A consumer brand wants a folding camera quadcopter with plug-in obstacle sensing, made for it under contract at 100,000 a year. The buyers are beginners who film outings and also fly at home. They carry it in a small bag, unfold it by hand and swap the battery without tools.

It must hold its place in a hover indoors, where satellites can't be received. It flies in dry weather and light wind, at 0 to 40 °C, and stands on its own feet folded or open. Lights must show which end is the nose. Obstacles are sensed ahead, behind and on both sides; a cheaper version is sold without this, so the sensing unit must come off. The battery must be safe against overcharge, deep discharge and short circuits. The brand's house style shows two round windows on the camera's face, though one working camera is enough.

| Item | Target or limit |
|---|---|
| Folded, sensing unit fitted | at most 170 x 105 x 85 mm |
| Flying mass | aim 150 g; always below 250 g, the registration limit |
| Supply | 3.7 V nominal, 27 W mean in flight |
| Flight time | 0.18 h (11 min) |
| Full-throttle lift, battery nearly empty | at least 1.25 times the weight |
| Motor life | 200 flights |
| Force at an arm's end to fold it | at most 3 N |
| Camera tilt in flight | level to at least 80° down |
| Control range, open ground | 80 m |
| Charging | USB Micro-B, 0.5 A port, within 6 h |
| Cost ex works, without handset | US$25 |

---

**What the numbers demand**

Large, slow rotors make the 27 W budget possible, and the bag has no room for them. That conflict sets the layout. Motor life is 200 x 0.18 = 36 hours.

I size for about 172 g, the estimated sum of all parts. On a fresh cell I estimate full lift at 1.85 times the weight, or 0.172 x 9.81 x 1.85 / 4 = 0.78 N per arm.

**Four 136 mm rotors in a 170 mm bag**

| Layout | At the brief's limits | Verdict |
|---|---|---|
| Rigid arms | Two discs share 105 mm, so each is 52 mm at most. Hover power grows as 1/diameter: 11.7 W x 136/52 = 31 W at the shafts | Over the whole 27 W |
| One level, front arms fold forward and rear arms aft | 60 mm between pivots + 2 x 95 mm of arm = 250 mm | Too long |
| Two levels, arms fold past each other along the body | 152 x 92 x 75 mm | Chosen |

A rear arm's rotor stands 22.15 mm above that arm's underside. The front arms sit 24 mm higher than the rear ones, so the stowed rear blades pass below them, and about 0.6 mm below the tray. Opened by 116°, the motors stand about 197 by 151 mm apart, and fore and aft blade tips pass 15 mm apart in plan.

The rear arms are the front arms turned end for end. Two handed mouldings therefore serve four corners, which saves two moulds towards the cost aim. Only the covers differ: the front ones carry 31 mm legs, the rear ones 7 mm feet, all with a notch for a clip-on guard.

**A hinge that stays open under torque**

The rotor turns about an axis parallel to the fold's, so the reaction to its torque acts on the hinge. It reaches 9.5 mN·m at the driver's current limit. Every rotor turns against its arm's opening swing, so this torque presses the arm onto its open stop. The other way round it would work to close the arm, with only a spring that creeps to hold it. That spring, a sprung acetal finger, 6 x 1.6 mm, presses a ridge into a groove in the arm's root. I estimate 40 mN·m to start it and 100 to pass it. At 86 mm that is 100/86 = 1.2 N by hand.

Lift loads the pivot with 0.78 x 86 = 67 N·mm. A 5 mm stub below and a 6.2 mm journal above, about 9.3 mm apart, take it as 7 N each. The journal is hollow, 3.4 mm inside, so the arm's five wires turn with it.

**Lift from one cell**

| Drive | Against 36 hours | Verdict |
|---|---|---|
| Brushed coreless motor with gear | Small brushes usually wear out in some tens of hours at most, and the gear adds noise and parts | Rejected |
| Brushless outrunner, direct | Only ball bearings wear | Chosen |

At 3,500 rpm/V the motor gives 30/(π x 3,500) = 2.7 mN·m per ampere. Hover needs an estimated 5 mN·m at 5,600 rpm: 4 x 0.005 x 586 rad/s = 11.7 W at the shafts. The motor is rated for 7 mN·m. Full throttle, at about 3.1 A, asks about 8 mN·m and is for short bursts only. Lift goes with speed squared: (7,000/5,600)² = 1.56 times the weight at 3.7 V, and about 1.4 at 3.4 V.

Four motors at full throttle draw about 13 A with the electronics, so fuse and battery contacts are 15 A types. On a fresh cell the drivers' limits allow 4 x 3.5 + 0.8 = 14.8 A. That leaves almost no reserve, so both ratings have to be checked for such bursts at 40 °C, and raised if they fall short.

**A tray between two shells**

The tray carries front arms, camera, main board and battery. The belly cover below it holds the rear arms and the video module; the canopy closes the top. Two cross walls tie the front hinge seats together. The front wall alone, 1 x 8.85 mm, sees 0.78 x 97 = 76 N·mm, or 76/13 = 6 MPa.

The pack slides in from the tail under two canopy rails and latches by a tongue in its own roof. The tongue's barb is 0.9 mm high and holds 0.5 mm behind the catch. Pressed to its stops, the bending tongue lowers it by about 0.8 mm, which clears the catch by 0.3 mm. A 1.1 mm barb would clear by only 0.1 mm, which moulding tolerances can use up. It carries a guard against overcharge, deep discharge and shorts, and a 0.45 A USB charger.

**A camera that looks straight down**

Only tilt is driven. A stabilised gimbal would need more motors and drivers, against the cost aim. The servo lies inside the head and turns it against a hub keyed to the left cheek. Even if the whole 11 g camera group hung 15 mm off the axis, it would ask 0.011 x 9.81 x 15 = 1.6 mN·m; the servo gives 15. Its clutch slips at 25 to save the gears in a crash. The lower window is a dummy, for the house style.

**Sensing that unplugs**

The pod's hollow stalk shrouds four pins, and its cut rear corners let it enter one way round only. Four infrared diodes look out to the four sides, and a receiver on top hears the echoes. A downward flow camera and a barometer hold the hover.

**Materials and processes at 100,000 a year**

| Pieces | Material | Process and what it asks |
|---|---|---|
| Canopy, tray, belly, arms, covers, yoke, camera shells, pod shells, pack case, button | ABS | Injection moulding; walls mostly 1.0 to 1.1 mm, draft. Canopy sprayed grey |
| Light bar, light rings, pod window, camera faceplate, dummy lens | PC | Injection moulding; gates where neighbours hide them |
| Blades | PA6 | Injection moulding, parted along the edges |
| Hinge retainers, tilt hub | Acetal | Injection moulding; springs and slides well |
| Barometer pads | Foam | Steel-rule die cutting |
| Boards | FR4 | Etched, placed, reflowed |

Motors, servo, camera and video modules, cell, connectors, power switch, infrared parts and 66 screws are bought.

**Wires, assembly, service**

Three phase wires and two lamp wires leave each arm for one five-pole plug on the main board. Servo and camera leads leave through the right trunnion. Two wire aerials lie inside the plastic shells.

Each arm is finished first, with motor, light ring, lamp board and cover. The camera goes under the tray. Video module and rear arms go into the belly, then the tray goes on, then front arms and main board. Nose lamps, light bar, button and canopy follow; front blades, pod and pack come last. With the arms open and pod and pack out, four screws from below free the canopy for service.

**Check against the brief**

| Target | Verdict |
|---|---|
| Folded size | Met: 152 x 92 x 75 mm |
| Mass | 150 g aim missed, at about 172 g; 250 g limit met. For the buyer: may it weigh 172 g plus guards? A smaller cell would cost flight time |
| 3.7 V, 27 W | One cell, met; hover without guards about 6 A x 3.7 V = 22 W, to be tested with them |
| 0.18 h | To be tested: 27 x 0.18 = 4.9 Wh of 6.7 Wh labelled |
| Lift 1.25 | To be tested; estimate 1.4 at 3.4 V without guards. The limit is reached at 172 x 1.4/1.25 = 193 g, so four guards of 20 g together would leave no reserve. They must weigh clearly less, and lift is to be tested with them on |
| 200 flights | To be tested |
| Folding force | To be tested; estimate 1.2 N |
| Tilt | Met: 90° in flight |
| 80 m range | To be tested; estimate 100 m |
| Charging | Micro-B and 0.45 A met; 1.8/0.45 = 4 h plus the final taper, to be tested |
| Indoor hover, sensing on four sides | Provided; to be tested, also with guards on, as their rims may echo the side diodes' light |
| Removable sensing, tool-free battery, two windows | Sensing and windows met; battery latch to be tested, with 0.3 mm to clear its catch |
| Nose lights | White bar in front, rings at the motors. Missed from behind, where the bar is hidden and the rings are alike: the rear lamp boards need another colour |
| Stands folded and open | Met, with the tilt limit below |
| Battery safety | Guard and fuse fitted; to be tested |
| Dry use, light wind, 0 to 40 °C | No seals; wind and temperature to be tested |
| US$25 | Not costed, which must be done before release; served by shared arms, one tilt axis and a bought video module |

Weak spots:

- **Bare blades:** they can cut, and beginners fly at home, so safe flight there is missed. Guards for all four rotors must come in the box. Legs and feet have the notches for them; the guards' shape, mass and cost have to be worked out.
- **Cell:** 6.7 Wh in 27 g is an optimistic label for a high-current pouch. Its energy at 27 W has to be measured; below 4.9 Wh, a larger cell and case are needed.
- **Camera on the ground:** the hood reaches foot level at 23° of tilt. If the nose sinks 3 mm on open arms, it touches at 10°. The controller allows 5° there and levels the camera to land.
- **Stowed rear blades:** with 0.6 mm to the tray, a bent one will rub. The tray must rise, on longer front legs; the folded height has 10 mm to spare.
- **Detent:** the finger stays bent by 0.3 mm, so creep will soften it. The rotor's torque helps to hold the arm open in flight, but a knock could still fold it. The crept finger's hold has to be tested warm; if it is too weak, the finger must be thicker.
- **Battery latch:** the barb holds only 0.5 mm behind the catch; its hold has to be tested.
- **Pod:** only its contacts hold it, with about 2 N. A knock can pull it off, even onto people below, so a secure hold is missed. Its stalk needs a snap that still releases by hand; the hook and its pull-off force have to be worked out.

**Not yet fit to fly near people**

The model that follows has neither the guards nor the pod's snap. Both hold up its release, and so do the test of the battery latch, the other open points above and the buyer's answer on mass.

design.py (build123d, millimetres) builds the pieces and their assembly, and ends with product, the parts list, where each made piece names the folder of its shop programs. Its other words: bodies: what moves as one, the first standing still; joins: how the copies of a body hold; joints: a tree, each at 0 in the pose drawn; after: joints that move first; holds_by: the pair that keeps a setting, or hand, or load; lifted: off the floor for this move; stops: copies that meet at the end of a range; cables: drawn only; order: each copy with the way it comes from, and how far; show: about six seconds of the product at work; comes_out: pulls right out; limbs: a latch, tab or flap that bends as part of its piece; yearly: how many are made in a year; spec: the ratings, loads, sizes and flows of such a product; drives: what moves each axis; tools: tool points with their payload; balances: it walks, flies, swims or balances. Part 1 of 3:

FILE: design.py
"""Folding brushless camera quadcopter with obstacle pod, folded and standing on its feet. The nose points to -y; +x is its left."""

import math
from functools import cache

from build123d import *


def both_sides(half):
    """A symmetric outline from its +x half, listed from front to back."""
    return [*half, *((-p[0], *p[1:]) for p in reversed(half) if p[0])]


def pairs(*places):
    """Each place and its mirror image."""
    return [(side * x, y) for x, y in places for side in (1, -1)]


def oblong(width, length, radius=0, x=0, y=0):
    return [(x + i * width / 2, y + j * length / 2, radius) for i, j in ((1, -1), (1, 1), (-1, 1), (-1, -1))]


def turned(points, degrees, x=0, y=0):
    """Plan points turned about z, then shifted."""
    c, s = math.cos(math.radians(degrees)), math.sin(math.radians(degrees))
    return [(x + p[0] * c - p[1] * s, y + p[0] * s + p[1] * c, *p[2:]) for p in points]


def circle_of(count, radius, start=0):
    return [turned([(radius, 0)], start + 360 * k / count)[0] for k in range(count)]


# Mouldings
WALL, RIB, DRAFT, PLAY = 1.0, 1.0, 1.0, 0.1
BOSS_DRAFT, CANOPY_RIB = 0.6, 0.95

# Self-tapping screws and their holes: 1.4 in the small parts, 1.7 in the body
SMALL_PILOT, SMALL_CLEAR, SMALL_WELL, SMALL_BOSS = 1.1, 1.6, 3.2, 3.2
LARGE_PILOT, LARGE_CLEAR, LARGE_WELL, LARGE_BOSS = 1.3, 1.9, 4.0, 3.6

# Fold axes; the rear arms are the front arms turned end for end, one level lower
PIVOT_X, FRONT_PIVOT_Y, REAR_PIVOT_Y = 25.2, -21, 38.7
FRONT_ARM_Z, REAR_ARM_Z, REAR_TOE_IN, FOLD = 31, 7, 2.7, 116

# Arm, from its fold axis and its underside: +y along it, +x outward. Outlines are (x, y, corner radius)
MOTOR_X, MOTOR_Y = 11.2, 85.6
ARM_H, ROOT_Z0, ROOT_Z1, ARM_EDGE = 12, 3.5, 10, 1.3
ROOT_CORNER, ROOT_END, BEAM_OUT, BEAM_IN, ROOT_INNER = (13.7, 2.2), (13.7, 13), (15.6, 82), (7, 82), (-8, 4)
BEAM_START = (5.3, 17.5)
ARM_PLAN = [(*ROOT_CORNER, 7), (*ROOT_END, 1.5), (14.3, 14.6, 2), BEAM_OUT, BEAM_IN, (*BEAM_START, 9), (*ROOT_INNER, 7), (-8, -9.6, 7.5), (5.6, -9.6, 5)]
BELLY_RAMP, BACK_RAMP, RAMP_R = (12.6, 20), (13, 25), 6
CROWN_PLAN, CROWN_H = [(9.7, 25, 0.8), (12.8, 40, 6), (13.8, 74, 1), (8.4, 74, 1), (7.5, 40, 6)], 0.5
CUP_D, CUP_H, BELL_GAP, CUP_RAMP, CUP_LIFT = 19, 8, 0.9, (76, 78.5), 0.7
LEG = [(8.2, 10, 0, 2.6), (5.8, 4.6, 0, 3.6)]  # top and tip: width, length, offsets from the motor axis
FOOT = [(7.2, 6.2, -1.2, 3.8), (5.6, 4.8, -1.2, 3.8)]
GUARD_SLOT_W, GUARD_SLOT_H, GUARD_SLOT_Z = 3, 1, -2.4

# Motor and light ring, from the top of the cup
RING_H, BELL_D, BELL_Z0, BELL_Z1 = 2.1, 17.4, 2.5, 9.3
POST_R, POST_D = 5, 3

# Blade, from its pivot and its underside; rows are (y, leading x, leading z, trailing x, trailing z, camber, thickness)
BLADE_HUB_D, BLADE_HUB_H, BLADE_PLAY, BLADE_EDGE = 5.8, 4.8, 0.15, 0.62
BLADE_SWING = 136.5, 142.5  # forward and back from straight out, until it meets the other blade's hub
BLADE_ROWS = [
    (1.6, -1.9, 3.4, 1.9, 3.4, 0.0, 1.5), (4.5, -2.5, 3.6, 2.1, 3.0, 0.05, 1.4), (8, -4.0, 4.0, 2.9, 2.0, 0.2, 1.2),
    (12, -5.8, 4.3, 4.9, 0.8, 0.5, 1.1), (17, -7.2, 4.5, 6.3, 0.0, 0.8, 1.0), (24, -7.8, 4.5, 6.5, -0.1, 0.9, 1.0),
    (32, -7.8, 4.3, 5.9, 0.1, 0.8, 0.9), (40, -7.2, 4.0, 5.0, 0.6, 0.6, 0.9), (48, -6.3, 3.7, 3.9, 1.2, 0.4, 0.8),
    (55, -5.5, 3.6, 2.7, 1.9, 0.25, 0.75), (59, -5.1, 3.6, 1.4, 2.4, 0.15, 0.7), (63, -4.8, 3.6, -2.8, 3.3, 0.05, 0.7)]

# Body
SEAM_Z, TRAY_Z, BELLY_Z, HIP_Z, SKIRT_Z = 41.2, 29.8, 7.2, 17.2, 30
NOSE_PLAN = [(0, -78), (7, -77.7), (13.5, -76.7), (19.6, -73.7), (24, -67.6), (26.7, -59.5), (28.4, -50.5), (30, -39.5), (30.9, -27.5), (31.2, -15.4)]
SHOULDER_END, SHOULDER_R, NOSE_DRAFT = (16, -1), 2.5, 1.5
CHIN = [(-80, 33.7), (-48, TRAY_Z, 40), (10, TRAY_Z)]
CHIN_R, BROW_R, DOME_R, CREASE = 1.5, 0.8, 55, 1.2
# Top of the canopy: (y, crest height, x of the crease, x and z of the scoop's hollow, z at its outer end)
SCOOP_X = 37
CROWN_ROWS = [
    (-82, 48.2, 32, 35, 36.6, 35.1), (-74, 50.9, 32, 35, 39.3, 37.8), (-66, 52.8, 32, 35, 41.2, 39.7), (-58, 54.1, 32, 35, 42.5, 41.0),
    (-50, 54.9, 31, 34, 43.7, 42.0), (-42, 55.3, 27, 31.5, 44.6, 42.6), (-34, 55.4, 21, 27.5, 45.4, 43.0), (-26, 55.2, 16.4, 24.5, 45.9, 43.2),
    (-18, 55.0, 13.7, 23.5, 46.3, 43.2), (-10, 54.7, 12.9, 23, 46.8, 43.1), (0, 54.2, 12.7, 23, 47.2, 42.9), (14, 53.5, 12.7, 23, 46.8, 42.4),
    (30, 52.6, 12.8, 23, 46.0, 41.6), (46, 51.5, 12.9, 23, 44.9, 40.6), (60, 50.2, 13, 23, 43.6, 39.5)]
SHOULDER_RIB, RIB_RISE, RIB_SLOPE = [(50, -43), (50, 40), (24, 40), (10, -15, 10)], 1.1, 35
# Flanks and tail of the canopy: (z, half width at the waist, y where it flares, half width and y at the hip, y of the tail, corner radius)
HIP_ROWS = [(HIP_Z - 1, 22.1, 22, 31.6, 37.2, 57.6, 4.5), (23, 21.9, 22, 31.4, 37.4, 57.4, 4.5)]
FLANK_ROWS = [HIP_ROWS[1], (27, 21.8, 22, 27.8, 37.6, 57.3, 4.5), (33, 21.6, 22, 25.4, 37.8, 57.1, 4.5), (41, 21, 22, 23.4, 38, 56.6, 4.5),
              (47.5, 19.6, 22, 20.3, 38.2, 55.8, 4.5), (57, 13.6, 22, 14.2, 38.4, 53.4, 4.5)]
FLANK_BLEND = 4
SKIRT_LINE = [(-90, SEAM_Z), (-3.5, SEAM_Z), (3, SKIRT_Z), (17, SKIRT_Z), (26, HIP_Z), (70, HIP_Z)]
RECESS_PLAN, RECESS_FLOOR, RECESS_SLOPE = [(15.2, -80), (7.4, -62, 1.2)], ((-77.5, 48.8), (-62, 51.6)), 40
VENT_COUNT, VENT_PITCH, VENT_D, VENT_Y = 7, 1.95, 1.1, -61.2
BAR_H, BAR_END_Y, BAR_TAB_W = 7.5, -49.2, 6
BUTTON_Y, BUTTON_W, BUTTON_R, BUTTON_Z = -33.7, 9.2, 3.8, 55.6
WAIST_X, BELLY_FRONT_Y = 18.4, -40.4
BELLY_PLAN = [(WAIST_X, BELLY_FRONT_Y, 1.5), (WAIST_X, 25.4, 3), (31.4, 36, 4), (31.4, 57.3, 4.5)]  # underside

# Camera, from its tilt axis
TILT_Y, TILT_Z = -61.3, 14.6
CHEEK_R, CHEEK_X0, CHEEK_X1, DOME_BASE_R, DOME_CAP_R, DOME_X = 9.6, 12.1, 17.9, 6.7, 3.5, 21.8
YOKE_Y0, YOKE_Y1, YOKE_X, YOKE_Z0, YOKE_ARM_H = -48, -40.6, 17.6, 9.2, 4.6
# Sections of the head: (y, half width at the top, z there, half width at the bottom, z there, corner radius)
HEAD_FRONT, HEAD_SEAM = (-16.7, 10.9, 15.2, 8.1, -8.8, 3), (-11.6, 11.6, 15.3, 11, -9.4, 2.8)
HEAD_BACK = (8, 11.1, 11, 10.6, -9, 2.8)
HOOD_MOUTH, HOOD_FLOOR = (-16.8, 9.9, 14.3, 7.2, -7.9, 2.3), (-14.3, 8.5, 13.2, 6.6, -7, 2)
FACE_T, LENS_D, LENS_Z, DUMMY_Z = 1, 6.6, 8.4, -1.8
LENS_RINGS, LENS_R = [(2.5, 0), (2.3, 0.1), (1.8, 0.1), (1.6, 0.2)], 5  # (radius, depth) of the steps round the glass; its curvature

# Obstacle pod; sections are (y, width, height)
POD_Z, POD_ROWS = 65, [(-24.2, 25.2, 11.8), (1.8, 26.6, 14), (16.4, 21.4, 10.6)]
STALK_W, STALK_L, STALK_Z, POD_TAIL_R = 15.4, 9.2, 53.3, 2.4
COLLAR_D, COLLAR_BORE, SIDE_EYE_Y, SIDE_EYE_X = 5.6, 3.7, 2, 14
RECEIVER_D, RECEIVER_Y, RECEIVER_TOP = 4.6, -1, 75
WINDOW_RIBS_X, WINDOW_RIB_W, WINDOW_RIB_H = (-6.8, -2.6, 2.6, 6.8), 0.5, 0.25

LATCH_PAD_W, LATCH_PAD_Y, LATCH_PAD_Z = 16, (46.6, 53.8), 51.4

# Hinge, from the fold axis and the arm's underside
JOURNAL_D, JOURNAL_BORE, STUB_D, STUB_Z, SOCKET_D, SLOT_Z = 6.2, 3.4, 5, 0.3, 7.6, 3.2
RETAINER_Z, RETAINER_T, RETAINER_SCREWS = 10.15, 2.2, [(-11.7, 8), (-11.7, -8)]
RETAINER_PLAN = [(4.6, -4.6, 4.6), (4.6, 4.6, 4.6), (-12, 11, 2.6), (-18.6, 5.4, 2), (-18.6, -5.4, 2), (-12, -11, 2.6)]
FINGER_W, FINGER_T, FINGER_ROOT, FINGER_TIP, FINGER_GAP, GUSSET_L = 6, 1.6, -15.4, -5.6, 1, 3.2
FRONT_STOPS, REAR_STOPS, STOP_POST_D = (3, (-2.4, 11.1)), (1.2, (-5.1, 10.4)), 3  # inner end of the wall, place of the post
STOP_TIES, STOP_T = [((1.9, -2.6), (1.5, -16.9)), ((-1.6, -3.1), (-1.6, -15.4))], 1.2  # from, to
DETENT_R, DETENT_L, DETENT_LAND, DETENT_DEPTH, DETENT_SLOPE, DETENT_PRELOAD = 6.4, 1.4, 0.8, 0.45, 55, 0.3

# Inside of an arm
ARM_HOLLOW = [(12.5, 2.7, 6), (10.5, 13, 12), (13.6, 31, 20), (14.6, 81), (8, 81), (6.8, 36, 20), (7.3, 16.6, 11), (-7, 3.6, 6), (-7, -7.8, 6.5), (5.7, -7.8, 4)]
ROOT_ROOF, STRUT_T = 1.6, 1.5
THRUST_R, THRUST_GAP, WIRE_WAY = 4, 3, 66  # the ring that bears on the cover round the stub, and its opening for the wires
STRUTS = [((2.9, 1), (11.8, 10)), ((-1.4, 2.8), (0.9, 11))]  # from that ring to the walls that meet the stops
COVER_T, HEAD_SINK, SKIRT_T, SKIRT_GAP = 1, 1.2, 0.95, 6
COVER_SCREWS = [(7.5, 0.3, ROOT_Z0), (10.2, 40, 0), (11, 72.6, 0)]
MOTOR_SCREWS, MOTOR_PAD = circle_of(3, 4.5, 90), 0.3
LIGHT_PIPES, LIGHT_PIPE_D = turned([(5.6, 0)], 30) + turned([(5.6, 0)], 150), 2.2
LEAD_SLOT, RING_FLOOR = oblong(4.4, 2.6, 1, 0, -5.6), 1
LAMP_BOARD_D, LAMP_BOARD_Z, LAMP_PADS = 14.2, 3.3, pairs((2.3, -5.2))

# 1503 outrunner, nine slots and twelve poles, from the top of the cup
BASE_D, BASE_Z1, TUBE_D, SHAFT_D = 12, 3, 5.4, 1.5
STATOR_D, STATOR_Z0, STATOR_H, SLOTS, POLES = 15, 4, 3, 9, 12
AIR_GAP, MAGNET_T, BELL_TOP_T, POST_H = 0.2, 0.6, 1, 4
BEARING_D, BEARING_W, BEARING_Z = 4, 1.2, (2.2, 6.4)

# Inside of the body
NOSE_SCREWS, NOSE_BOSS_Z, TAIL_SCREWS, TAIL_BOSS_Z, TAIL_POST_D = pairs((20.7, -51.5)), 42.5, pairs((18.2, 52.6)), 38, 5.7
CANOPY_PILOT_L = 7
BELLY_SCREWS, BELLY_BOSS_Z, SPIGOT = pairs((7, -33.4), (5, 49.5)), 24, 0.6
YOKE_SCREWS, YOKE_PINS, PIN_D = pairs((8.5, -44.2)), pairs((3.5, -44.2)), 1.5
TRAY_END_Y, TAIL_Y, LOW_WALL_Y, LOW_WALL_Z, WIRE_WINDOW = 49.4, 57, 4, 33.5, oblong(17, 7, 2, 0, -24.5)
CROSS_WALL_Z, CONNECTOR_ROOM = FRONT_ARM_Z + RETAINER_Z - 1.5, 0.4
FLOOR_WINDOWS = [oblong(25, 24, 3, 0, y) for y in (5.5, 32)]  # under the pack, for air and lightness
GUIDE_X, GUIDE_RIBS_Y, VENT_SLOTS = 15.3, (-4, 28, 42), (8, 3.2, 1.4, 15, (-19, 35))  # count, pitch, width, length, y of each bank
DUCT_L, RAIL_X, RAIL_Y, RAIL_Z = 8, 9.6, 24, 45.2  # the ducts of the rear leads; the rails over the pack
CAMERA_LEAD_X, CAMERA_LEAD_W = -14.5, 3.6

# Boards and bought electrics
BOARD_T = 0.8
BOARD_Z, BOARD_W, BOARD_L, BOARD_Y = 46.3, 34, 65, -13.5
BOARD_SCREWS, BOARD_RESTS = [(0, -40), (0, -18)], pairs((14, -39.5))
ARM_SOCKET_X, FRONT_SOCKET_Y, REAR_SOCKET_Y, ARM_SOCKET_L, ARM_SOCKET_PITCH = 13.6, -26.2, 10, 4.6, 1.2  # Molex Pico-EZmate, five poles
SUPPLY_Y, SUPPLY_HOLE, WIRE_HOLE, ANTENNA_PAD = -12.4, 1.4, 0.8, (-15.7, -10)
SERVO_SOCKET_X, VIDEO_SOCKET_X, NOSE_SOCKET_X = -6.4, 7, -13.1  # JST SH, 1.0 mm pitch
BAROMETER, FOAM_T, FOAM_PLAN, FOAM_WINDOW = (0, -26.5), 2, oblong(6, 5.8, 0.8), oblong(3, 2.8, 0.5)
SWITCH_W, SWITCH_H, PLUNGER_H, KEY_TRAVEL, KEY_FLOAT, KEY_FLANGE_Z = 4.5, 3, 0.8, 0.25, 0.4, 53.5
NOSE_BOARD_W, NOSE_BOARD_H, NOSE_BOARD_Y, NOSE_PADS = 30, 7, -68, pairs((1.2, 0))
VIDEO_W, VIDEO_L, VIDEO_Y, VIDEO_Z, VIDEO_SCREWS, FLOW_Y, FLOW_D = 22, 30, 9, 12.6, pairs((8.5, 9)), 15, 5

# Leads: the net and the colour of each wire, from pin 1 of its socket
ARM_LEAD = {"A": "yellow", "VAUX": "red", "B": "blue", "LAMPS": "black", "C": "white"}
LAMP_NETS = ["VAUX", "LAMPS"]  # on LAMP_PADS and NOSE_PADS
NOSE_LEAD = {"LAMPS": "black", "VAUX": "red"}
SERVO_LEAD = {"SERVO": "orange", "VAUX": "red", "GND": "brown"}
VIDEO_LEAD = {"VIDEO": "red", "GND": "black", "VIDEO_RX": "green", "VIDEO_TX": "white"}
PACK_LEAD = {"GND": "black", "HEAT": "yellow", "VBAT": "red"}  # also the blades, from -x

# Drive: one cell, and the phase current that each driver allows
CELL_VOLTS, MOTOR_KV, MOTOR_OHMS, MOTOR_AMPS = 3.7, 3500, 0.25, 3.5

# Battery pack
PACK_W, PACK_Y0, PACK_Y1, PACK_Z0, PACK_SEAM, PACK_Z1, PACK_WALL = 30, -9.5, 63.5, 30.85, 38, 44.8, 1
CELL_W, CELL_L, CELL_H, CELL_Y = 26, 53, 9.5, 26.2
PACK_BOARD_W, PACK_BOARD_H, PACK_BOARD_Y, CELL_PADS = 27, 11.4, -4.6, pairs((11.6, 0))
CONTACT_W, CONTACT_H, CONTACT_PITCH, BLADE_L, CONNECTOR_L = 10, 4.4, 3, 4, 4
TONGUE_Y, TONGUE_T, TONGUE_ROOT_L, BARB_Y, BARB_H, CATCH_Z, CATCH_PLAY, LATCH_TURN = 32.6, 1.6, 8, 44.4, 0.9, 45.8, 0.5, 5.3
PARTITION_Y, PARTITION_X, GRIP_RIBS_Y = -1.5, 9.8, (58.6, 60.8)
PACK_VENTS, PACK_VENT_D = pairs((7, -7), (10, -7), (9, 57.4)), 1.6
CHARGE_BOARD_W, CHARGE_BOARD_L, CHARGE_BOARD_Y, CHARGE_BOARD_Z, CHARGE_POSTS = 26.6, 7.4, 58.6, 35.9, pairs((11.7, 60.2))
CHARGE_PADS, THERMISTOR_PADS, CHARGE_FEED_Y = [(x, 56.8) for x in (-8.4, -10.1, -11.8)], [(-2.2, 56.1), (-3.9, 56.1)], -3.9
USB_W, USB_H, CHARGE_LAMP_X, CHARGE_LAMP_D = 8.4, 3.6, 8.1, 1.4  # window for a USB Micro-B socket

# Inside of the camera, from the tilt axis
YOKE_WALL, BEZEL_FLOOR_T = 1.1, 1.2
TRUNNION_D, TRUNNION_BORE, TRUNNION_X, HUB_D, HUB_FLATS, HUB_SHOULDER_X, HUB_X1 = 8, 5.3, 13.9, 5, 3.8, 14.3, 17.3
CHEEK_SCREWS, BEZEL_SCREWS, BEZEL_BOSS_Y = pairs((15, -7)), pairs((6, 7.2)), -10.9
SERVO_X0, SERVO_X1, SERVO_Y0, SERVO_Y1, SERVO_H, SPLINE_X0, SPLINE_X1, SPLINE_D, SPLINE_FLATS = -7.3, 6, -11.4, 4.4, 8.2, 7, 9.4, 3, 2.2
MODULE_W, MODULE_BACK_Y = 7, -8.6

# Inside of the pod, from its seam
POD_WALL, POD_BOARD_Z, POD_BOARD = 1.1, -3.6, oblong(16.8, 30, 2, 0, -3)
POD_SCREWS, POD_PINS, POD_PIN_D = pairs((5.5, -12)), pairs((5.5, 9)), 1.2
WINDOW_Y, WINDOW_T, BULKHEAD_Y, RECEIVER_WELL = -23.4, 1.1, -19.6, oblong(8.2, 6.6, 0.6, 0, RECEIVER_Y)
SEAT_Z, PLUG_Z, PLUG_STEP, PLUG_PLAY, PLUG_KEY = 49.9, 48.3, 0.6, 0.06, 2.2
PLUG_PLAN = both_sides([(STALK_W / 2, -STALK_L / 2, 1.2), (STALK_W / 2, STALK_L / 2 - PLUG_KEY, 1.2), (STALK_W / 2 - PLUG_KEY, STALK_L / 2, 1.2)])
HEADER_Y, HEADER_PINS, SOCKET_H = -1.6, [-3, -1, 1, 3], 4.3
LEAD_W, LEAD_PITCH, HEADER_HOLE, LEAD_HOLE = 0.5, 2.54, 0.8, 0.9  # square pins and leads
EMITTER_D = 3
EMITTERS = [(0, -15.3, 180), (5.9, SIDE_EYE_Y, -90), (0, 8.6, 0), (-5.9, SIDE_EYE_Y, 90)]  # where the leads stand, and the way it looks
EMITTER_LEADS, RECEIVER_LEADS = pairs((LEAD_PITCH / 2, 0)), [(k * LEAD_PITCH, RECEIVER_Y + 1.8) for k in (-1, 0, 1)]

ROTOR_POSES = [(170, 172, 170), (10, 188, 190), (207, 2.5, 2.5), (-27, -2.5, -2.5)]

ALONG_X, ALONG_Y = Rot(0, 90, 0), Rot(-90, 0, 0)  # lay what is built along z on +x or +y


def slope(degrees):
    return math.tan(math.radians(degrees))


def corners_of(points):
    """Each corner of a closed outline with the directions into and out of it, and its radius."""
    for a, b, c in zip([points[-1], *points], points, [*points[1:], points[0]]):
        here = Vector(b[:2])
        yield here, (here - Vector(a[:2])).normalized(), (Vector(c[:2]) - here).normalized(), b[2] if len(b) > 2 else 0


def inset(points, by):
    """An anticlockwise outline moved inward."""
    moved = []
    for here, into, out, radius in corners_of(points):
        here += Vector(-(into.Y + out.Y), into.X + out.X) * (by / (1 + into.dot(out)))
        moved.append((here.X, here.Y, radius and max(radius - math.copysign(1, into.cross(out).Z) * by, 0.3)))
    return moved


def outline(points, z=0):
    """The wire through an outline's corners, each rounded by its radius."""
    ends, edges = [], []
    for here, into, out, radius in corners_of(points):
        here += Vector(0, 0, z)
        back = radius * math.tan(math.radians(into.get_angle(out)) / 2)
        ends.append((here - into * back, here + out * back, into, radius))
    for (start, end, into, radius), following in zip(ends, [*ends[1:], ends[0]]):
        if radius:
            edges.append(Edge.make_tangent_arc(start, into, end))
        edges.append(Edge.make_line(end, following[0]))
    return Wire(edges)


def prism(points, z0, z1, draft=DRAFT):
    """An outline at z0, drawn up or down to z1 and narrowing by its draft."""
    return Solid.make_loft([outline(points, z0), outline(inset(points, abs(z1 - z0) * slope(draft)), z1)], ruled=True)


def peg(x, y, d, z0, z1, draft=BOSS_DRAFT):
    """A round post or core pin of diameter d at z0, narrowing toward z1."""
    base, length = Plane((x, y, z0), x_dir=(1, 0, 0), z_dir=(0, 0, z1 - z0)), abs(z1 - z0)
    return Solid.make_cone(d / 2, d / 2 - length * slope(draft), length, base) if draft else Solid.make_cylinder(d / 2, length, base)


def across(profile, half=60):
    """A side profile of (y, z) corners, drawn right across the craft."""
    return Solid.extrude(Face(Plane.YZ.offset(-half) * outline(profile)), (2 * half, 0, 0))


def beneath(line, depth=-60):
    """All that lies under a line of the side view."""
    return across([(line[0][0], depth), (line[-1][0], depth), *reversed(line)])


def spun(profile, degrees=360):
    """A profile of (radius, z) corners, revolved about z."""
    return Solid.revolve(Face(Plane.XZ * outline(profile)), degrees, Axis.Z)


def rim_of(builder, way):
    """The edges round all faces that look up (1) or down (-1)."""
    edges = [e for face in builder.faces() if way * face.normal_at().Z > 0.5 for e in face.edges()]
    return [e for e in edges if sum(e.is_same(other) for other in edges) == 1]


def block(x0, x1, y0, y1, z0, z1):
    return Pos(x0, y0, z0) * Solid.make_box(x1 - x0, y1 - y0, z1 - z0)


def rib(x0, x1, y0, y1, tip_z, root_z):
    """A rib of that size at its tip, thickening toward its root."""
    return prism(oblong(abs(x1 - x0), y1 - y0, 0, (x0 + x1) / 2, (y0 + y1) / 2), tip_z, root_z, -BOSS_DRAFT)


def web(start, end, tip_z, root_z, thickness=RIB):
    """A rib from one point of the plan to another."""
    run = Vector(end) - Vector(start)
    return Pos(*start) * Rot(0, 0, math.degrees(math.atan2(run.Y, run.X))) * rib(0, run.length, -thickness / 2, thickness / 2, tip_z, root_z)


def bosses(places, d, tip_z, root_z):
    """Posts of diameter d at their tips; also wells, from their floors to their mouths."""
    return [peg(x, y, d, tip_z, root_z, -BOSS_DRAFT) for x, y in places]


def holes(places, d, z0, z1):
    """Plain holes, each formed by a pin."""
    return [peg(x, y, d, z0, z1, 0) for x, y in places]


def pins(places, z0, z1, width=LEAD_W):
    """Square pins or leads."""
    return [block(x - width / 2, x + width / 2, y - width / 2, y + width / 2, z0, z1) for x, y in places]


def lengthwise(x, z, d, y0, y1, draft=BOSS_DRAFT):
    """A peg that lies along y."""
    return ALONG_Y * peg(x, -z, d, y0, y1, draft)


def crosswise(y, z, d, x0, x1, draft=BOSS_DRAFT):
    """A peg that lies along x."""
    return ALONG_X * peg(-z, y, d, x0, x1, draft)


# ---------------------------------------------------------------- outer bodies


def nose_outline(by, z):
    """Plan of nose and shoulders, moved inward."""
    half = inset(both_sides([*NOSE_PLAN, SHOULDER_END]), by)[: len(NOSE_PLAN) + 1]
    curve = [Vector(-x, y, z) for x, y, _ in half[-2:0:-1]] + [Vector(x, y, z) for x, y, _ in half[:-1]]
    left, right = Vector(*half[-1][:2], z), Vector(-half[-1][0], half[-1][1], z)
    plan = Face(Wire([Edge.make_spline(curve), Edge.make_line(curve[-1], left), Edge.make_line(left, right), Edge.make_line(right, curve[0])]))
    return plan.fillet_2d(max(SHOULDER_R - by, 0.3), plan.vertices().sort_by(Axis.Y)[:2]).outer_wire()


def nose_prism(by, z1, z0=SEAM_Z, draft=NOSE_DRAFT):
    """The nose from z0 to z1, narrowing away from the seam."""
    way = slope(draft) * math.copysign(1, z1 - SEAM_Z)
    return Solid.make_loft([nose_outline(by + way * (z - SEAM_Z), z) for z in (z0, z1)], ruled=True)


@cache
def crown(drop=0):
    """The canopy's top: a dome that turns at a soft crease into the hollow scoops at its sides."""
    sections = []
    for y, crest, crease_x, hollow_x, hollow_z, end_z in CROWN_ROWS:
        a, top = crease_x - CREASE, crest - drop
        rim = Vector(a, y, top - a * a / (2 * DOME_R))
        corner = rim + Vector(CREASE, 0, -CREASE * a / DOME_R)
        hollow, end = Vector(hollow_x, y, hollow_z - drop * 1.2), Vector(SCOOP_X, y, end_z - drop)
        start, foot = corner + (hollow - corner).normalized() * CREASE, Vector(SCOOP_X, y, 0)
        half = [(rim, corner, start), (start, hollow, end), (end, foot)]
        other = [[Vector(-p.X, y, p.Z) for p in reversed(curve)] for curve in reversed(half)]
        curves = [(other[-1][-1], Vector(0, y, top + a * a / (2 * DOME_R)), rim), *half, (foot, other[0][0]), *other]
        sections.append(Wire([Edge.make_bezier(*c) if len(c) > 2 else Edge.make_line(*c) for c in curves]))
    return Solid.make_loft(sections)


def ribbed_crown(drop=0):
    """The top with the raised, swept-back bands over the front hinges."""
    with BuildPart() as top:
        add(prism(inset(SHOULDER_RIB, drop * 1.5), SEAM_Z + 2 - drop, 55 - drop, RIB_SLOPE))
        mirror(about=Plane.YZ)
        add(Pos(0, 0.5, RIB_RISE) * crown(drop), mode=Mode.INTERSECT)
        add(crown(drop))
    return top.part


def flank_outline(row, by):
    z, waist, flare_y, hip, hip_y, tail_y, radius = row
    blend = FLANK_BLEND / math.tan(math.atan2(hip - waist, hip_y - flare_y) / 2)
    return outline(inset(both_sides([(waist, -20), (waist, flare_y, blend), (hip, hip_y, blend * 0.6), (hip, tail_y, radius)]), by), z - by / 2)


def recess(drop=0):
    """The wedge-shaped hollow in the top of the nose."""
    (y0, z0), (y1, z1) = RECESS_FLOOR
    tilt = math.degrees(math.atan2(z1 - z0, y1 - y0))
    plan = inset([(x, y - y1, *r) for x, y, *r in both_sides(RECESS_PLAN)], -drop / 2)
    return Pos(0, y1, z1 - drop) * Rot(tilt, 0, 0) * prism(plan, 0, 5, -RECESS_SLOPE)


@cache
def canopy_body(by=0):
    """The canopy as one solid; with `by`, the room inside a wall of that thickness, and a little more for its slopes."""
    side, top = by * 1.12, by * 1.15
    with BuildPart() as body:
        add(Solid.make_loft([flank_outline(row, side) for row in FLANK_ROWS]))
        add(Solid.make_loft([flank_outline(row, side) for row in HIP_ROWS], ruled=True))
        add(nose_prism(side, 58, SEAM_Z - 3.2))
        add(ribbed_crown(top), mode=Mode.INTERSECT)
        if not by:
            nose_wall = body.faces().filter_by(lambda f: abs(f.normal_at().Z) < 0.1).sort_by(Axis.Y)[0]
            fillet([e for e in nose_wall.edges() if e.bounding_box().min.Z > SEAM_Z], BROW_R)
        add(recess(top), mode=Mode.SUBTRACT)
    return body.part


@cache
def tray_body(by=0):
    with BuildPart() as body:
        add(nose_prism(by, TRAY_Z - 2, SEAM_Z + bool(by)))
        add(Pos(0, 0, by) * beneath(CHIN), mode=Mode.SUBTRACT)
        if not by:
            fillet([e for e in rim_of(body, -1) if e.center().Y < SHOULDER_END[1] - 2], CHIN_R)
        waist = both_sides([(WAIST_X + 0.2, -20), (WAIST_X + 0.2, TRAY_END_Y, 1.5)])
        add(prism(inset(waist, by), SEAM_Z + bool(by), TRAY_Z + by))
    return body.part


@cache
def belly_body(by=0):
    with BuildPart() as body:
        add(prism(inset(both_sides(BELLY_PLAN), by), TRAY_Z + bool(by), BELLY_Z + by))
        fillet(body.faces().sort_by(Axis.Z)[0].edges(), max(1 - by, 0.2))
    return body.part


def arm_profile(by=0):
    """Side view of the arm's back: low over the root, rising to the beam."""
    root, beam = ROOT_Z1 - by / WALL * ROOT_ROOF, ARM_H - by * 1.05
    return [(-20, root), (BACK_RAMP[0], root, 12), (BACK_RAMP[1] + 3 * by, beam, 12), (100, beam)]


def arm_underside(rise=0):
    return beneath([(-30, ROOT_Z0 + rise), (BELLY_RAMP[0] + rise / 5, ROOT_Z0 + rise, RAMP_R + rise), (BELLY_RAMP[1] + rise / 5, rise),
                    (CUP_RAMP[0], rise), (CUP_RAMP[1], CUP_LIFT + rise), (110, CUP_LIFT + rise)])


def cup_body(by, z0, z1):
    return peg(MOTOR_X, MOTOR_Y, CUP_D + 0.3 - 2 * (by + (z0 + 1) * slope(DRAFT)), z0, z1, DRAFT)


@cache
def arm_body(by=0):
    """Root, beam and motor cup as one solid that runs on under the rim."""
    with BuildPart() as body:
        add(prism(inset(ARM_HOLLOW, by - WALL) if by else ARM_PLAN, -1, ARM_H + 1))
        add(beneath(arm_profile(by)), mode=Mode.INTERSECT)
        if not by:
            fillet([e for e in rim_of(body, 1) if e.center().Y < BEAM_OUT[1] - 1], ARM_EDGE)
        add(peg(MOTOR_X, MOTOR_Y, BELL_D + 2 * (BELL_GAP + by) + 0.2, CUP_H - by, ARM_H + 2, -DRAFT), mode=Mode.SUBTRACT)
        add(cup_body(by, -1, CUP_H - by))
    return body.part


def leg_body(rows, length, by=0):
    """A tapered leg or foot under the motor cup."""
    heights = (CUP_LIFT + (COVER_T + 0.3 if by else 0.5), by - length)
    leg = Solid.make_loft([outline(inset(oblong(w, l, 1.5, MOTOR_X + x, MOTOR_Y + y), by), z) for (w, l, x, y), z in zip(rows, heights)], ruled=True)
    return leg if by else leg.fillet(1, leg.faces().sort_by(Axis.Z)[0].edges())


def blade_section(row):
    y, lead_x, lead_z, trail_x, trail_z, camber, thickness = row
    faces = []
    for way in (1, -1):
        lead, trail = Vector(lead_x, y, lead_z + way * BLADE_EDGE / 2), Vector(trail_x, y, trail_z + way * BLADE_EDGE / 2)
        faces.append((lead, (lead + trail) / 2 + Vector(0, 0, 2 * camber + way * (thickness - BLADE_EDGE)), trail))
    top, under = faces
    return Wire([Edge.make_bezier(*top), Edge.make_line(top[2], under[2]), Edge.make_bezier(*under[::-1]), Edge.make_line(under[0], top[0])])


def head_section(row, by=0, shift=0):
    y, top_x, top_z, bottom_x, bottom_z, radius = row
    return Plane.XZ.offset(-y - shift) * outline(inset(both_sides([(bottom_x, bottom_z, radius), (top_x, top_z, radius)]), by))


def head_slice(row, y0, y1, by=0):
    """One of the head's sections, drawn straight from y0 to y1."""
    return Solid.extrude(Face(head_section(row, by, y0 - row[0])), (0, y1 - y0, 0))


@cache
def housing_body(by=0):
    """The head behind its bezel."""
    body = Solid.make_loft([head_section(HEAD_SEAM, by, -0.2 * bool(by)), head_section(HEAD_BACK, by, -by)], ruled=True)
    return body.fillet(2.2 - by, body.faces().sort_by(Axis.Y)[-1].edges())


@cache
def yoke_body(side, by=0):
    """Above (1) or below (-1) the tilt axis: both cheeks, their links and the box that hangs under the nose."""
    x0, x1, box_y = CHEEK_X0 + by, CHEEK_X1 - by, (YOKE_Y0 + YOKE_Y1) / 2 - TILT_Y
    cheek = [(0, x0), (CHEEK_R - by, x0 + 0.3, 0.4), (CHEEK_R - by, x1 - 0.2, max(0.9 - by, 0.3)), (DOME_BASE_R - by / 2, x1),
             (DOME_BASE_R - 0.9 - by, DOME_X - 1.2 - by / 2, 3.4 - by), (DOME_CAP_R - by / 2, DOME_X - 0.15 - by), (0, DOME_X - by)]
    link = inset(oblong(4.4, 12, 0, (CHEEK_X0 + CHEEK_X1) / 2, 10), by)
    box = inset(oblong(2 * YOKE_X, YOKE_Y1 - YOKE_Y0, 1.5, 0, box_y), by)
    with BuildPart() as body:
        add(ALONG_X * Rot(0, 0, side * 90) * spun(cheek, 180))
        add(prism(link, 0, side * (YOKE_ARM_H - by)))
        mirror(about=Plane.YZ)
        add(prism(box, 0, (TRAY_Z if side > 0 else YOKE_Z0) - TILT_Z - side * by))
    return body.part


def pod_section(y, width, height, by=0):
    with BuildSketch(Plane.XZ.offset(-y)) as section:
        SlotOverall(width - 2 * by, height - 2 * by)
    return section.sketch.wire()


def pod_slab(y0, y1):
    """A slice of the pod's length whose ends lean in from the seam."""
    return across([(y0, 0), (y0 + 0.2, -10), (y1 - 0.2, -10), (y1, 0), (y1 - 0.2, 10), (y0 + 0.2, 10)])


@cache
def pod_body(by=0):
    """The pod's hull about its seam plane."""
    hull = Solid.make_loft([pod_section(y - by * (y == POD_ROWS[-1][0]), w, h, by) for y, w, h in POD_ROWS], ruled=True)
    return hull.fillet(POD_TAIL_R - min(by, POD_WALL), hull.faces().sort_by(Axis.Y)[-1].edges())


# ---------------------------------------------------------------- body

FRONT_HINGE = Pos(PIVOT_X, FRONT_PIVOT_Y, FRONT_ARM_Z)
REAR_HINGE = Pos(-PIVOT_X, REAR_PIVOT_Y, REAR_ARM_Z) * Rot(0, 0, 180 + REAR_TOE_IN)


def mirrored(*solids):
    """Each solid and its mirror image on the other side."""
    return [copy for solid in solids for copy in (solid, solid.mirror(Plane.YZ))]


def hinge_slot(hinge):
    """The gap in the wall through which an arm swings; its two ends are the stops."""
    def on_line(a, b, y):
        return a[0] + (b[0] - a[0]) * (y - a[1]) / (b[1] - a[1]), y

    open_stop = turned([ROOT_CORNER, on_line(ROOT_CORNER, ROOT_END, 30)], -FOLD)
    fan = [*open_stop, (30, 0), on_line(ROOT_INNER, BEAM_START, 22), ROOT_INNER]
    return mirrored(hinge * prism(inset(fan, 0.05), SLOT_Z, 26, -BOSS_DRAFT))


def stop_walls(hinge, room, inner_y, post):
    """The wall on which an unfolded arm bears, the post for a folded one, and the ribs that tie both to the socket."""
    x, y = ROOT_END
    with BuildPart() as wall:
        add(Rot(0, 0, -FOLD) * rib(x, x + STRUT_T, inner_y, y + 2, ROOT_Z1 - 0.2, -1))
        add([web(start, end, SLOT_Z, -1, STOP_T) for start, end in STOP_TIES])
        add([peg(*post, STOP_POST_D, ROOT_Z1 - 1.5, -1, -BOSS_DRAFT), web(Vector(post).normalized() * (SOCKET_D / 2 - 0.6), post, SLOT_Z, -1, STOP_T)])
    return mirrored(*(hinge * wall.part & room).solids())


def stub_bores(hinge):
    """The arms' lower bearings; the rear ones run right through the belly's floor."""
    floor, radius = STUB_Z - 0.4, STUB_D / 2 + PLAY
    return mirrored(hinge * spun([(0, floor), (radius, floor), (radius, ROOT_Z0 - 0.35), (radius + 0.35, ROOT_Z0), (0, ROOT_Z0)]))


def hinge_seat(hinge):
    """Socket for the arm's stub, and the two bosses of its retainer. Gussets brace the rear ones, the tray's cross walls the front ones."""
    root = (TRAY_Z if hinge is FRONT_HINGE else BELLY_Z) + WALL / 2 - hinge.position.Z
    with BuildPart() as seat:
        add(peg(0, 0, SOCKET_D, ROOT_Z0 - PLAY / 2, root, -DRAFT))
        add(bosses(RETAINER_SCREWS, SMALL_BOSS, RETAINER_Z, root))
        add(web(*((x - 0.3, y) for x, y in RETAINER_SCREWS), RETAINER_Z - 1.5, root))
        add(web((0.6 - SOCKET_D / 2, 0), (RETAINER_SCREWS[0][0], 0), SLOT_Z, root, STRUT_T))
        for x, y in RETAINER_SCREWS if hinge is REAR_HINGE else ():
            slant = Plane.XZ.offset(-y - 2) * outline([(x, root), (x, RETAINER_Z - 0.5), (x - SMALL_BOSS / 2, RETAINER_Z - 0.5), (x - SMALL_BOSS / 2 - GUSSET_L, root + 1), (x - SMALL_BOSS / 2 - GUSSET_L, root)])
            add(web((x, y), (x - SMALL_BOSS - GUSSET_L, y), RETAINER_Z, root, RIB + 0.2) & Solid.extrude(Face(slant), (0, -4, 0)))
        add(holes(RETAINER_SCREWS, SMALL_PILOT, RETAINER_Z, RETAINER_Z - 6), mode=Mode.SUBTRACT)
    return mirrored(*(hinge * solid for solid in seat.solids()))


def cross_walls():
    """They tie the two front hinge seats together and carry the arms' lift across the tray. The rear one passes under the battery connector."""
    (x, back_y), (_, front_y) = turned(RETAINER_SCREWS, 0, PIVOT_X - SMALL_PILOT, FRONT_PIVOT_Y)
    root, sill = TRAY_Z + WALL / 2, PACK_SEAM - 3 - CONNECTOR_ROOM
    with BuildPart() as walls:
        add([web((-x, y), (x, y), CROSS_WALL_Z, root) for y in (front_y, back_y)])
        add(prism(oblong(CONTACT_W + 2 + 2 * CONNECTOR_ROOM, CONNECTOR_L, 0, 0, back_y), sill, CROSS_WALL_Z + 1, -DRAFT), mode=Mode.SUBTRACT)
        add(web(BOARD_SCREWS[1], (0, back_y), sill, root, RIB + 0.2))
    return walls.solids()


def bar_window(grow=0):
    """Side view of the light bar, with its round ends."""
    height = BAR_H + 2 * grow
    return across(oblong(50, height, height / 2 - 0.05, BAR_END_Y + grow - 25, SEAM_Z), 40)


def button_plan(grow=0):
    return inset(oblong(BUTTON_W, BUTTON_W, BUTTON_R, 0, BUTTON_Y), -grow)


def pod_plug(grow=0):
    """The tapered end of the pod's stalk, which shrouds its pins. Its rear corners are cut off, so that it enters one way round only."""
    return prism(inset(PLUG_PLAN, PLUG_STEP - grow), STALK_Z + 0.5, PLUG_Z)


def pod_land():
    return prism(oblong(STALK_W + 2 * PLAY, STALK_L + 2 * PLAY, 0.6), STALK_Z, 58, -DRAFT)


def tail_notches():
    """Openings of the canopy for the battery and for its latch pad."""
    return [prism(oblong(PACK_W + 0.5, 20, 0, 0, TAIL_Y + 4), PACK_Z1 + 0.3, HIP_Z - 2, -BOSS_DRAFT),
            prism(oblong(LATCH_PAD_W + 0.6, 24, 1.8, 0, LATCH_PAD_Y[0] + 11.7), 56, PACK_Z1 - 1, -BOSS_DRAFT)]


@cache
def make_canopy():
    catch_y = BARB_Y + CATCH_PLAY
    with BuildPart() as inner:
        add(bosses(NOSE_SCREWS, LARGE_BOSS, NOSE_BOSS_Z, 56))
        add(bosses(TAIL_SCREWS, LARGE_BOSS, TAIL_BOSS_Z, 52))
        add([web((x, y), (x, TAIL_Y + 1), TAIL_BOSS_Z + 0.5, 52, CANOPY_RIB) for x, y in TAIL_SCREWS])
        add(prism(button_plan(CANOPY_RIB + 0.25), KEY_FLANGE_Z, 57, -DRAFT))
        add(prism(inset(oblong(STALK_W, STALK_L, 1.2), -0.5), SEAT_Z, 57, -DRAFT))
        add(rib(-RAIL_X - 0.5, RAIL_X + 0.5, catch_y, catch_y + RIB, CATCH_Z, 54))
        add(mirrored(rib(RAIL_X, RAIL_X + CANOPY_RIB, RAIL_Y, TAIL_Y + 1, RAIL_Z, 55)))  # they hold the pack down from the mouth on
        add(canopy_body(WALL / 2), mode=Mode.INTERSECT)
    with BuildPart() as canopy:
        add(canopy_body())
        add(canopy_body(WALL), mode=Mode.SUBTRACT)
        add([beneath(SKIRT_LINE), bar_window(PLAY / 2), *tail_notches()], mode=Mode.SUBTRACT)
        add(inner.part)
        add(prism(button_plan(0.15), 57, KEY_FLANGE_Z - 1, 0), mode=Mode.SUBTRACT)
        add([pod_land(), pod_plug()], mode=Mode.SUBTRACT)
        with Locations((0, VENT_Y, 52)), GridLocations(VENT_PITCH, 0, VENT_COUNT, 1):
            Cylinder(VENT_D / 2, 6, mode=Mode.SUBTRACT)
        add([hole for places, z in ((NOSE_SCREWS, NOSE_BOSS_Z), (TAIL_SCREWS, TAIL_BOSS_Z)) for hole in holes(places, LARGE_PILOT, z, z + CANOPY_PILOT_L)], mode=Mode.SUBTRACT)
    return canopy.part


def screw_wells(places, top_z, mouth_z):
    """Hollow posts that take a screw from below: the posts, their wells, and the hole and pilot recess at the top."""
    return (bosses(places, LARGE_WELL + 2 * RIB, top_z + SPIGOT, mouth_z + 0.6), bosses(places, LARGE_WELL, top_z - WALL, mouth_z - 3),
            holes(places, LARGE_CLEAR, top_z - WALL, top_z) + [peg(x, y, LARGE_BOSS + 2 * PLAY, top_z, top_z + SPIGOT, -15) for x, y in places])


def pack_mouth():
    """The tray is open at the tail, and its walls are lower under the canopy's skirt."""
    mouth = prism(oblong(PACK_W + 0.4, 30, 0, 0, TRAY_END_Y + 11), TRAY_Z + WALL, SEAM_Z + 2, -BOSS_DRAFT)
    return mouth + prism(oblong(50, 70, 0, 0, LOW_WALL_Y + 35), LOW_WALL_Z, SEAM_Z + 2, -BOSS_DRAFT)


def lead_ducts():
    """A groove in each flank, walled off from the pack, in which a rear arm's lead rises to the board; it is laid in from outside."""
    return mirrored(rib(GUIDE_X + RIB + 0.12, WAIST_X + 2, REAR_SOCKET_Y - DUCT_L / 2 + 0.15, REAR_SOCKET_Y + DUCT_L / 2 - 0.15, TRAY_Z - 0.5, BOARD_Z + 1))

@cache
def make_tray():
    floor, bulkhead_y = TRAY_Z + WALL, PACK_Y0 - 0.15
    posts, wells, bores = screw_wells(NOSE_SCREWS, NOSE_BOSS_Z, TRAY_Z + 0.4)
    with BuildPart() as tray:
        add(tray_body())
        add(tray_body(WALL), mode=Mode.SUBTRACT)
        add(stop_walls(FRONT_HINGE, tray_body(WALL / 2), *FRONT_STOPS))
        add([bar_window(PLAY / 2), pack_mouth(), *hinge_slot(FRONT_HINGE)], mode=Mode.SUBTRACT)
        add(block(-PACK_W / 2, PACK_W / 2, TRAY_END_Y - 1, TAIL_Y, TRAY_Z, floor))
        add([*hinge_seat(FRONT_HINGE), *cross_walls(), *posts])
        add(bosses(BOARD_SCREWS, SMALL_BOSS, BOARD_Z, floor - 0.5) + bosses(BOARD_RESTS, 2, BOARD_Z, floor - 0.5))
        add([peg(x, y, LARGE_BOSS, BELLY_BOSS_Z, TRAY_Z + 0.5, -2 * DRAFT) for x, y in BELLY_SCREWS])
        for y, top in zip(GUIDE_RIBS_Y, (BOARD_Z, LOW_WALL_Z, LOW_WALL_Z)):
            add(mirrored(rib(GUIDE_X, WAIST_X - 0.6, y, y + RIB, top, floor - 0.5)))
        add(mirrored(rib(GUIDE_X, WAIST_X - 0.6, REAR_SOCKET_Y - DUCT_L / 2 - RIB, REAR_SOCKET_Y + DUCT_L / 2 + RIB, BOARD_Z, floor - 0.5)))
        add(mirrored(rib(CONTACT_W / 2 - 0.6, 10, bulkhead_y - RIB, bulkhead_y, SEAM_Z, floor - 0.5)))
        add(rib(-CONTACT_W / 2, CONTACT_W / 2, bulkhead_y - RIB, bulkhead_y, PACK_SEAM - 3, floor - 0.5))
        add(web(BOARD_SCREWS[1], (0, bulkhead_y - CONNECTOR_L - 0.1), SEAM_Z - 1, floor - 0.5, RIB + 0.2))  # takes the pack's push on the connector
        add(mirrored(rib(NOSE_BOARD_W / 2 - 1.2, NOSE_BOARD_W / 2 + 1.2, NOSE_BOARD_Y - 2.1, NOSE_BOARD_Y + 1.1, SEAM_Z - 0.5, 32.8)))
        add(prism(oblong(NOSE_BOARD_W + 2 * PLAY, BOARD_T + PLAY, 0, 0, NOSE_BOARD_Y - BOARD_T / 2), SEAM_Z - NOSE_BOARD_H / 2, SEAM_Z, -BOSS_DRAFT), mode=Mode.SUBTRACT)
        add(wells + bores + stub_bores(FRONT_HINGE) + lead_ducts(), mode=Mode.SUBTRACT)
        add(holes(BOARD_SCREWS, SMALL_PILOT, BOARD_Z, BOARD_Z - 6) + [peg(x, y, LARGE_PILOT + 0.1, BELLY_BOSS_Z, TRAY_Z, DRAFT) for x, y in BELLY_SCREWS], mode=Mode.SUBTRACT)
        add(holes(YOKE_SCREWS, LARGE_CLEAR, TRAY_Z, floor) + holes(YOKE_PINS, PIN_D + PLAY, TRAY_Z, floor), mode=Mode.SUBTRACT)
        add([prism(plan, floor + 0.1, TRAY_Z - 0.1, 0) for plan in (WIRE_WINDOW, *FLOOR_WINDOWS)], mode=Mode.SUBTRACT)
    return tray.part


def belly_notches():
    """Where the belly's wall is lower: under the canopy's hips, at the arms, and for the camera's leads."""
    hips = prism(oblong(30, 50, 0, PACK_W / 2 + 15, BELLY_PLAN[1][1] + 24), HIP_Z - PLAY / 2, TRAY_Z + 2, -BOSS_DRAFT)
    leads = prism(oblong(CAMERA_LEAD_W, 6, 0, CAMERA_LEAD_X, BELLY_FRONT_Y), TILT_Z - 2, TRAY_Z + 2, -BOSS_DRAFT)
    return [*mirrored(hips), *hinge_slot(REAR_HINGE), leads]


@cache
def make_belly_cover():
    floor, (count, pitch, width, length, banks) = BELLY_Z + WALL, VENT_SLOTS
    with BuildPart() as belly:
        add(belly_body())
        add(belly_body(WALL), mode=Mode.SUBTRACT)
        add(stop_walls(REAR_HINGE, belly_body(WALL / 2), *REAR_STOPS))
        for notch in belly_notches():
            add(notch, mode=Mode.SUBTRACT)
        add(hinge_seat(REAR_HINGE) + bosses(VIDEO_SCREWS, SMALL_BOSS, VIDEO_Z, floor - 0.5))
        posts, wells, bores = screw_wells(BELLY_SCREWS, BELLY_BOSS_Z, BELLY_Z)
        add(posts + bosses(TAIL_SCREWS, TAIL_POST_D, TAIL_BOSS_Z, floor - 0.3))
        add([web((x, y), (x, TAIL_Y - 0.4), HIP_Z - 0.5, floor - 0.3, STOP_T) for x, y in TAIL_SCREWS])
        add(wells + bores + bosses(TAIL_SCREWS, TAIL_POST_D - 2 * RIB + PLAY, TAIL_BOSS_Z - WALL, BELLY_Z - 1) + stub_bores(REAR_HINGE), mode=Mode.SUBTRACT)
        add(holes(TAIL_SCREWS, LARGE_CLEAR, TAIL_BOSS_Z - WALL, TAIL_BOSS_Z) + holes(VIDEO_SCREWS, SMALL_PILOT, VIDEO_Z, floor), mode=Mode.SUBTRACT)
        with BuildSketch(Plane.XY.offset(BELLY_Z)):
            with Locations(*((0, y) for y in banks)), GridLocations(pitch, 0, count, 1):
                SlotOverall(length, width, rotation=90)
            with Locations((0, FLOW_Y)):
                Circle(FLOW_D / 2 + 0.2)
        extrude(amount=WALL, mode=Mode.SUBTRACT)
    return belly.part


def make_light_bar():
    def band(by, draft=NOSE_DRAFT):
        return nose_prism(by, SEAM_Z + 8, draft=draft) + nose_prism(by, SEAM_Z - 8, draft=draft)

    with BuildPart() as bar:
        add(band(0) & bar_window())
        add(band(WALL + 2 * PLAY) & bar_window(0.9))  # the flange behind the shells
        add(band(2 * WALL + 0.3, -DRAFT), mode=Mode.SUBTRACT)
        gap = oblong(30, 30, 0, 15 + BAR_TAB_W / 2, BAR_END_Y - BAR_TAB_W - 15)  # it is left only at the ends and in the middle
        add(mirrored(band(WALL + PLAY, -DRAFT) & prism(gap, SEAM_Z, SEAM_Z + 7, -DRAFT) + prism(gap, SEAM_Z, SEAM_Z - 7, -DRAFT)), mode=Mode.SUBTRACT)
    return bar.part


def make_power_button():
    """It rests on the switch; its float under the canopy keeps the switch free at any tolerance."""
    flange = KEY_FLANGE_Z - KEY_FLOAT
    with BuildPart() as button:
        add(prism(button_plan(), flange - 0.5, BUTTON_Z))
        fillet(button.faces().sort_by(Axis.Z)[-1].edges(), 0.5)
        add(prism(button_plan(RIB), flange - RIB, flange))
        add(prism(button_plan(-WALL), flange - RIB, BUTTON_Z - WALL), mode=Mode.SUBTRACT)
        add(bosses([(0, BUTTON_Y)], 1.8, BOARD_Z + BOARD_T + SWITCH_H + PLUNGER_H, BUTTON_Z - 0.5))
    return button.part


# ---------------------------------------------------------------- arms and rotors


def detent(tip_z, land, length):
    """A radial wedge: the ridge under the retainer's finger, or a groove in the root that takes it."""
    top = RETAINER_Z + 0.05
    half = land / 2 + (top - tip_z) / slope(DETENT_SLOPE)
    return Pos(-DETENT_R, 0) * across([(-land / 2, tip_z), (land / 2, tip_z), (half, top), (-half, top)], length / 2)


def at_motor(points):
    return turned(points, 0, MOTOR_X, MOTOR_Y)


def root_ribs():
    """They lead the stops' forces to the pivot, and the arm's weight through the cover to the stub."""
    tip, root = ROOT_Z0 + COVER_T, ROOT_Z1 - 0.6
    with BuildPart() as ribs:
        add(bosses([(0, 0)], 2 * THRUST_R, tip, root))
        add([web(start, end, tip + PLAY, root, STRUT_T) for start, end in STRUTS])
        add([peg(0, 0, 2 * (THRUST_R - STRUT_T), tip, root), web((0, 0), turned([(2 * THRUST_R, 0)], WIRE_WAY)[0], root, tip, THRUST_GAP)], mode=Mode.SUBTRACT)
    return ribs.solids()


@cache
def make_arm_a():
    """Front left and rear right arm: a channel, open below."""
    deck = CUP_H - WALL
    with BuildPart() as arm:
        add(arm_body())
        add(prism(CROWN_PLAN, ARM_H - 0.1, ARM_H + CROWN_H, 45))
        add([arm_body(WALL), arm_underside()], mode=Mode.SUBTRACT)
        bore, top = JOURNAL_BORE / 2, RETAINER_Z + RETAINER_T
        add(spun([(0, ROOT_Z1 - 0.5), (JOURNAL_D / 2, ROOT_Z1 - 0.5), (JOURNAL_D / 2, top - 0.3), (JOURNAL_D / 2 - 0.3, top), (0, top)]))
        add(root_ribs())
        add(spun([(0, ROOT_Z1 - 2), (bore, ROOT_Z1 - 2), (bore, top - 0.4), (bore + 0.4, top), (0, top)]), mode=Mode.SUBTRACT)
        groove = detent(ROOT_Z1 - DETENT_DEPTH - PLAY, DETENT_LAND - 2 * PLAY / slope(DETENT_SLOPE), DETENT_L + 0.6)  # deeper than the ridge, which seats on both flanks
        add([groove, Rot(0, 0, FOLD) * groove], mode=Mode.SUBTRACT)
        for x, y, z in COVER_SCREWS:
            tip = z + HEAD_SINK + COVER_T
            add(bosses([(x, y)], SMALL_BOSS - 0.2, tip, (ROOT_Z1 if z else ARM_H) - 0.7))
            add(holes([(x, y)], SMALL_PILOT, tip, tip + (3.5 if z else 6)), mode=Mode.SUBTRACT)
        add(bosses(at_motor([(0, 0)]), SMALL_BOSS - 0.2, LAMP_BOARD_Z + BOARD_T, deck + 0.5))
        add(bosses(at_motor(MOTOR_SCREWS), 3.6, deck - MOTOR_PAD, deck + 0.5))
        add(holes(at_motor([(0, 0)]), SMALL_PILOT, LAMP_BOARD_Z, CUP_H), mode=Mode.SUBTRACT)
        add(holes(at_motor(MOTOR_SCREWS), 1.8, deck - MOTOR_PAD, CUP_H) + holes(at_motor(LIGHT_PIPES), LIGHT_PIPE_D + PLAY, deck, CUP_H), mode=Mode.SUBTRACT)
        add(prism(at_motor(LEAD_SLOT), deck - 0.1, CUP_H + 0.1, 0), mode=Mode.SUBTRACT)
    return arm.part


def other_hand(piece):
    with BuildPart() as twin:
        add(piece)
        mirror(about=Plane.YZ, mode=Mode.REPLACE)
    return twin.part


def make_arm_b():
    """Front right and rear left arm."""
    return other_hand(make_arm_a())


def cover_wells():
    return [peg(x, y, SMALL_WELL, z + HEAD_SINK, z - 0.5, -DRAFT) for x, y, z in COVER_SCREWS]


def guard_slot(rows):
    """The notch in a leg or foot into which a propeller guard clips."""
    _, length, x, y = rows[0]
    return Pos(MOTOR_X + x, MOTOR_Y + y, GUARD_SLOT_Z) * block(-GUARD_SLOT_W / 2, GUARD_SLOT_W / 2, length / 2 - 2, 12, -GUARD_SLOT_H / 2, GUARD_SLOT_H / 2)


def cover_skirt():
    """It plugs into the motor cup and stands against its deck, and so carries the leg."""
    root, deck = CUP_LIFT + COVER_T, CUP_H - WALL
    with BuildPart() as skirt:
        add(cup_body(WALL + PLAY, root, deck))
        add(peg(MOTOR_X, MOTOR_Y, skirt.faces().sort_by(Axis.Z)[-1].bounding_box().size.X - 2 * SKIRT_T, deck, root), mode=Mode.SUBTRACT)
        add(web((MOTOR_X, MOTOR_Y), (MOTOR_X, MOTOR_Y - CUP_D), root, deck, SKIRT_GAP), mode=Mode.SUBTRACT)
    return skirt.part


def arm_cover(rows, length):
    """The plate that closes an arm from below, with the hinge stub and a hollow leg."""
    with BuildPart() as cover:
        add(arm_body(WALL + PLAY))
        add(arm_underside(COVER_T), mode=Mode.INTERSECT)
        add(arm_underside(), mode=Mode.SUBTRACT)
        add(spun([(0, STUB_Z), (STUB_D / 2 - 0.3, STUB_Z), (STUB_D / 2, STUB_Z + 0.3), (STUB_D / 2, ROOT_Z0 + 0.5), (0, ROOT_Z0 + 0.5)]))
        add(peg(0, 0, STUB_D - 2 * COVER_T, ROOT_Z0 + COVER_T, STUB_Z + COVER_T), mode=Mode.SUBTRACT)
        add([cover_skirt(), leg_body(rows, length)])
        add(leg_body(rows, length, COVER_T), mode=Mode.SUBTRACT)
        for x, y, z in COVER_SCREWS:
            add(peg(x, y, SMALL_WELL + 2 * RIB, z + HEAD_SINK + COVER_T, z + 0.5, -DRAFT))
            add(holes([(x, y)], SMALL_CLEAR, z, z + HEAD_SINK + COVER_T), mode=Mode.SUBTRACT)
        add(cover_wells(), mode=Mode.SUBTRACT)
        add(guard_slot(rows), mode=Mode.SUBTRACT)
    return cover.part


@cache
def make_left_leg_cover():
    return arm_cover(LEG, FRONT_ARM_Z)


def make_right_leg_cover():
    return other_hand(make_left_leg_cover())


@cache
def make_right_foot_cover():
    return arm_cover(FOOT, REAR_ARM_Z)


def make_left_foot_cover():
    return other_hand(make_right_foot_cover())
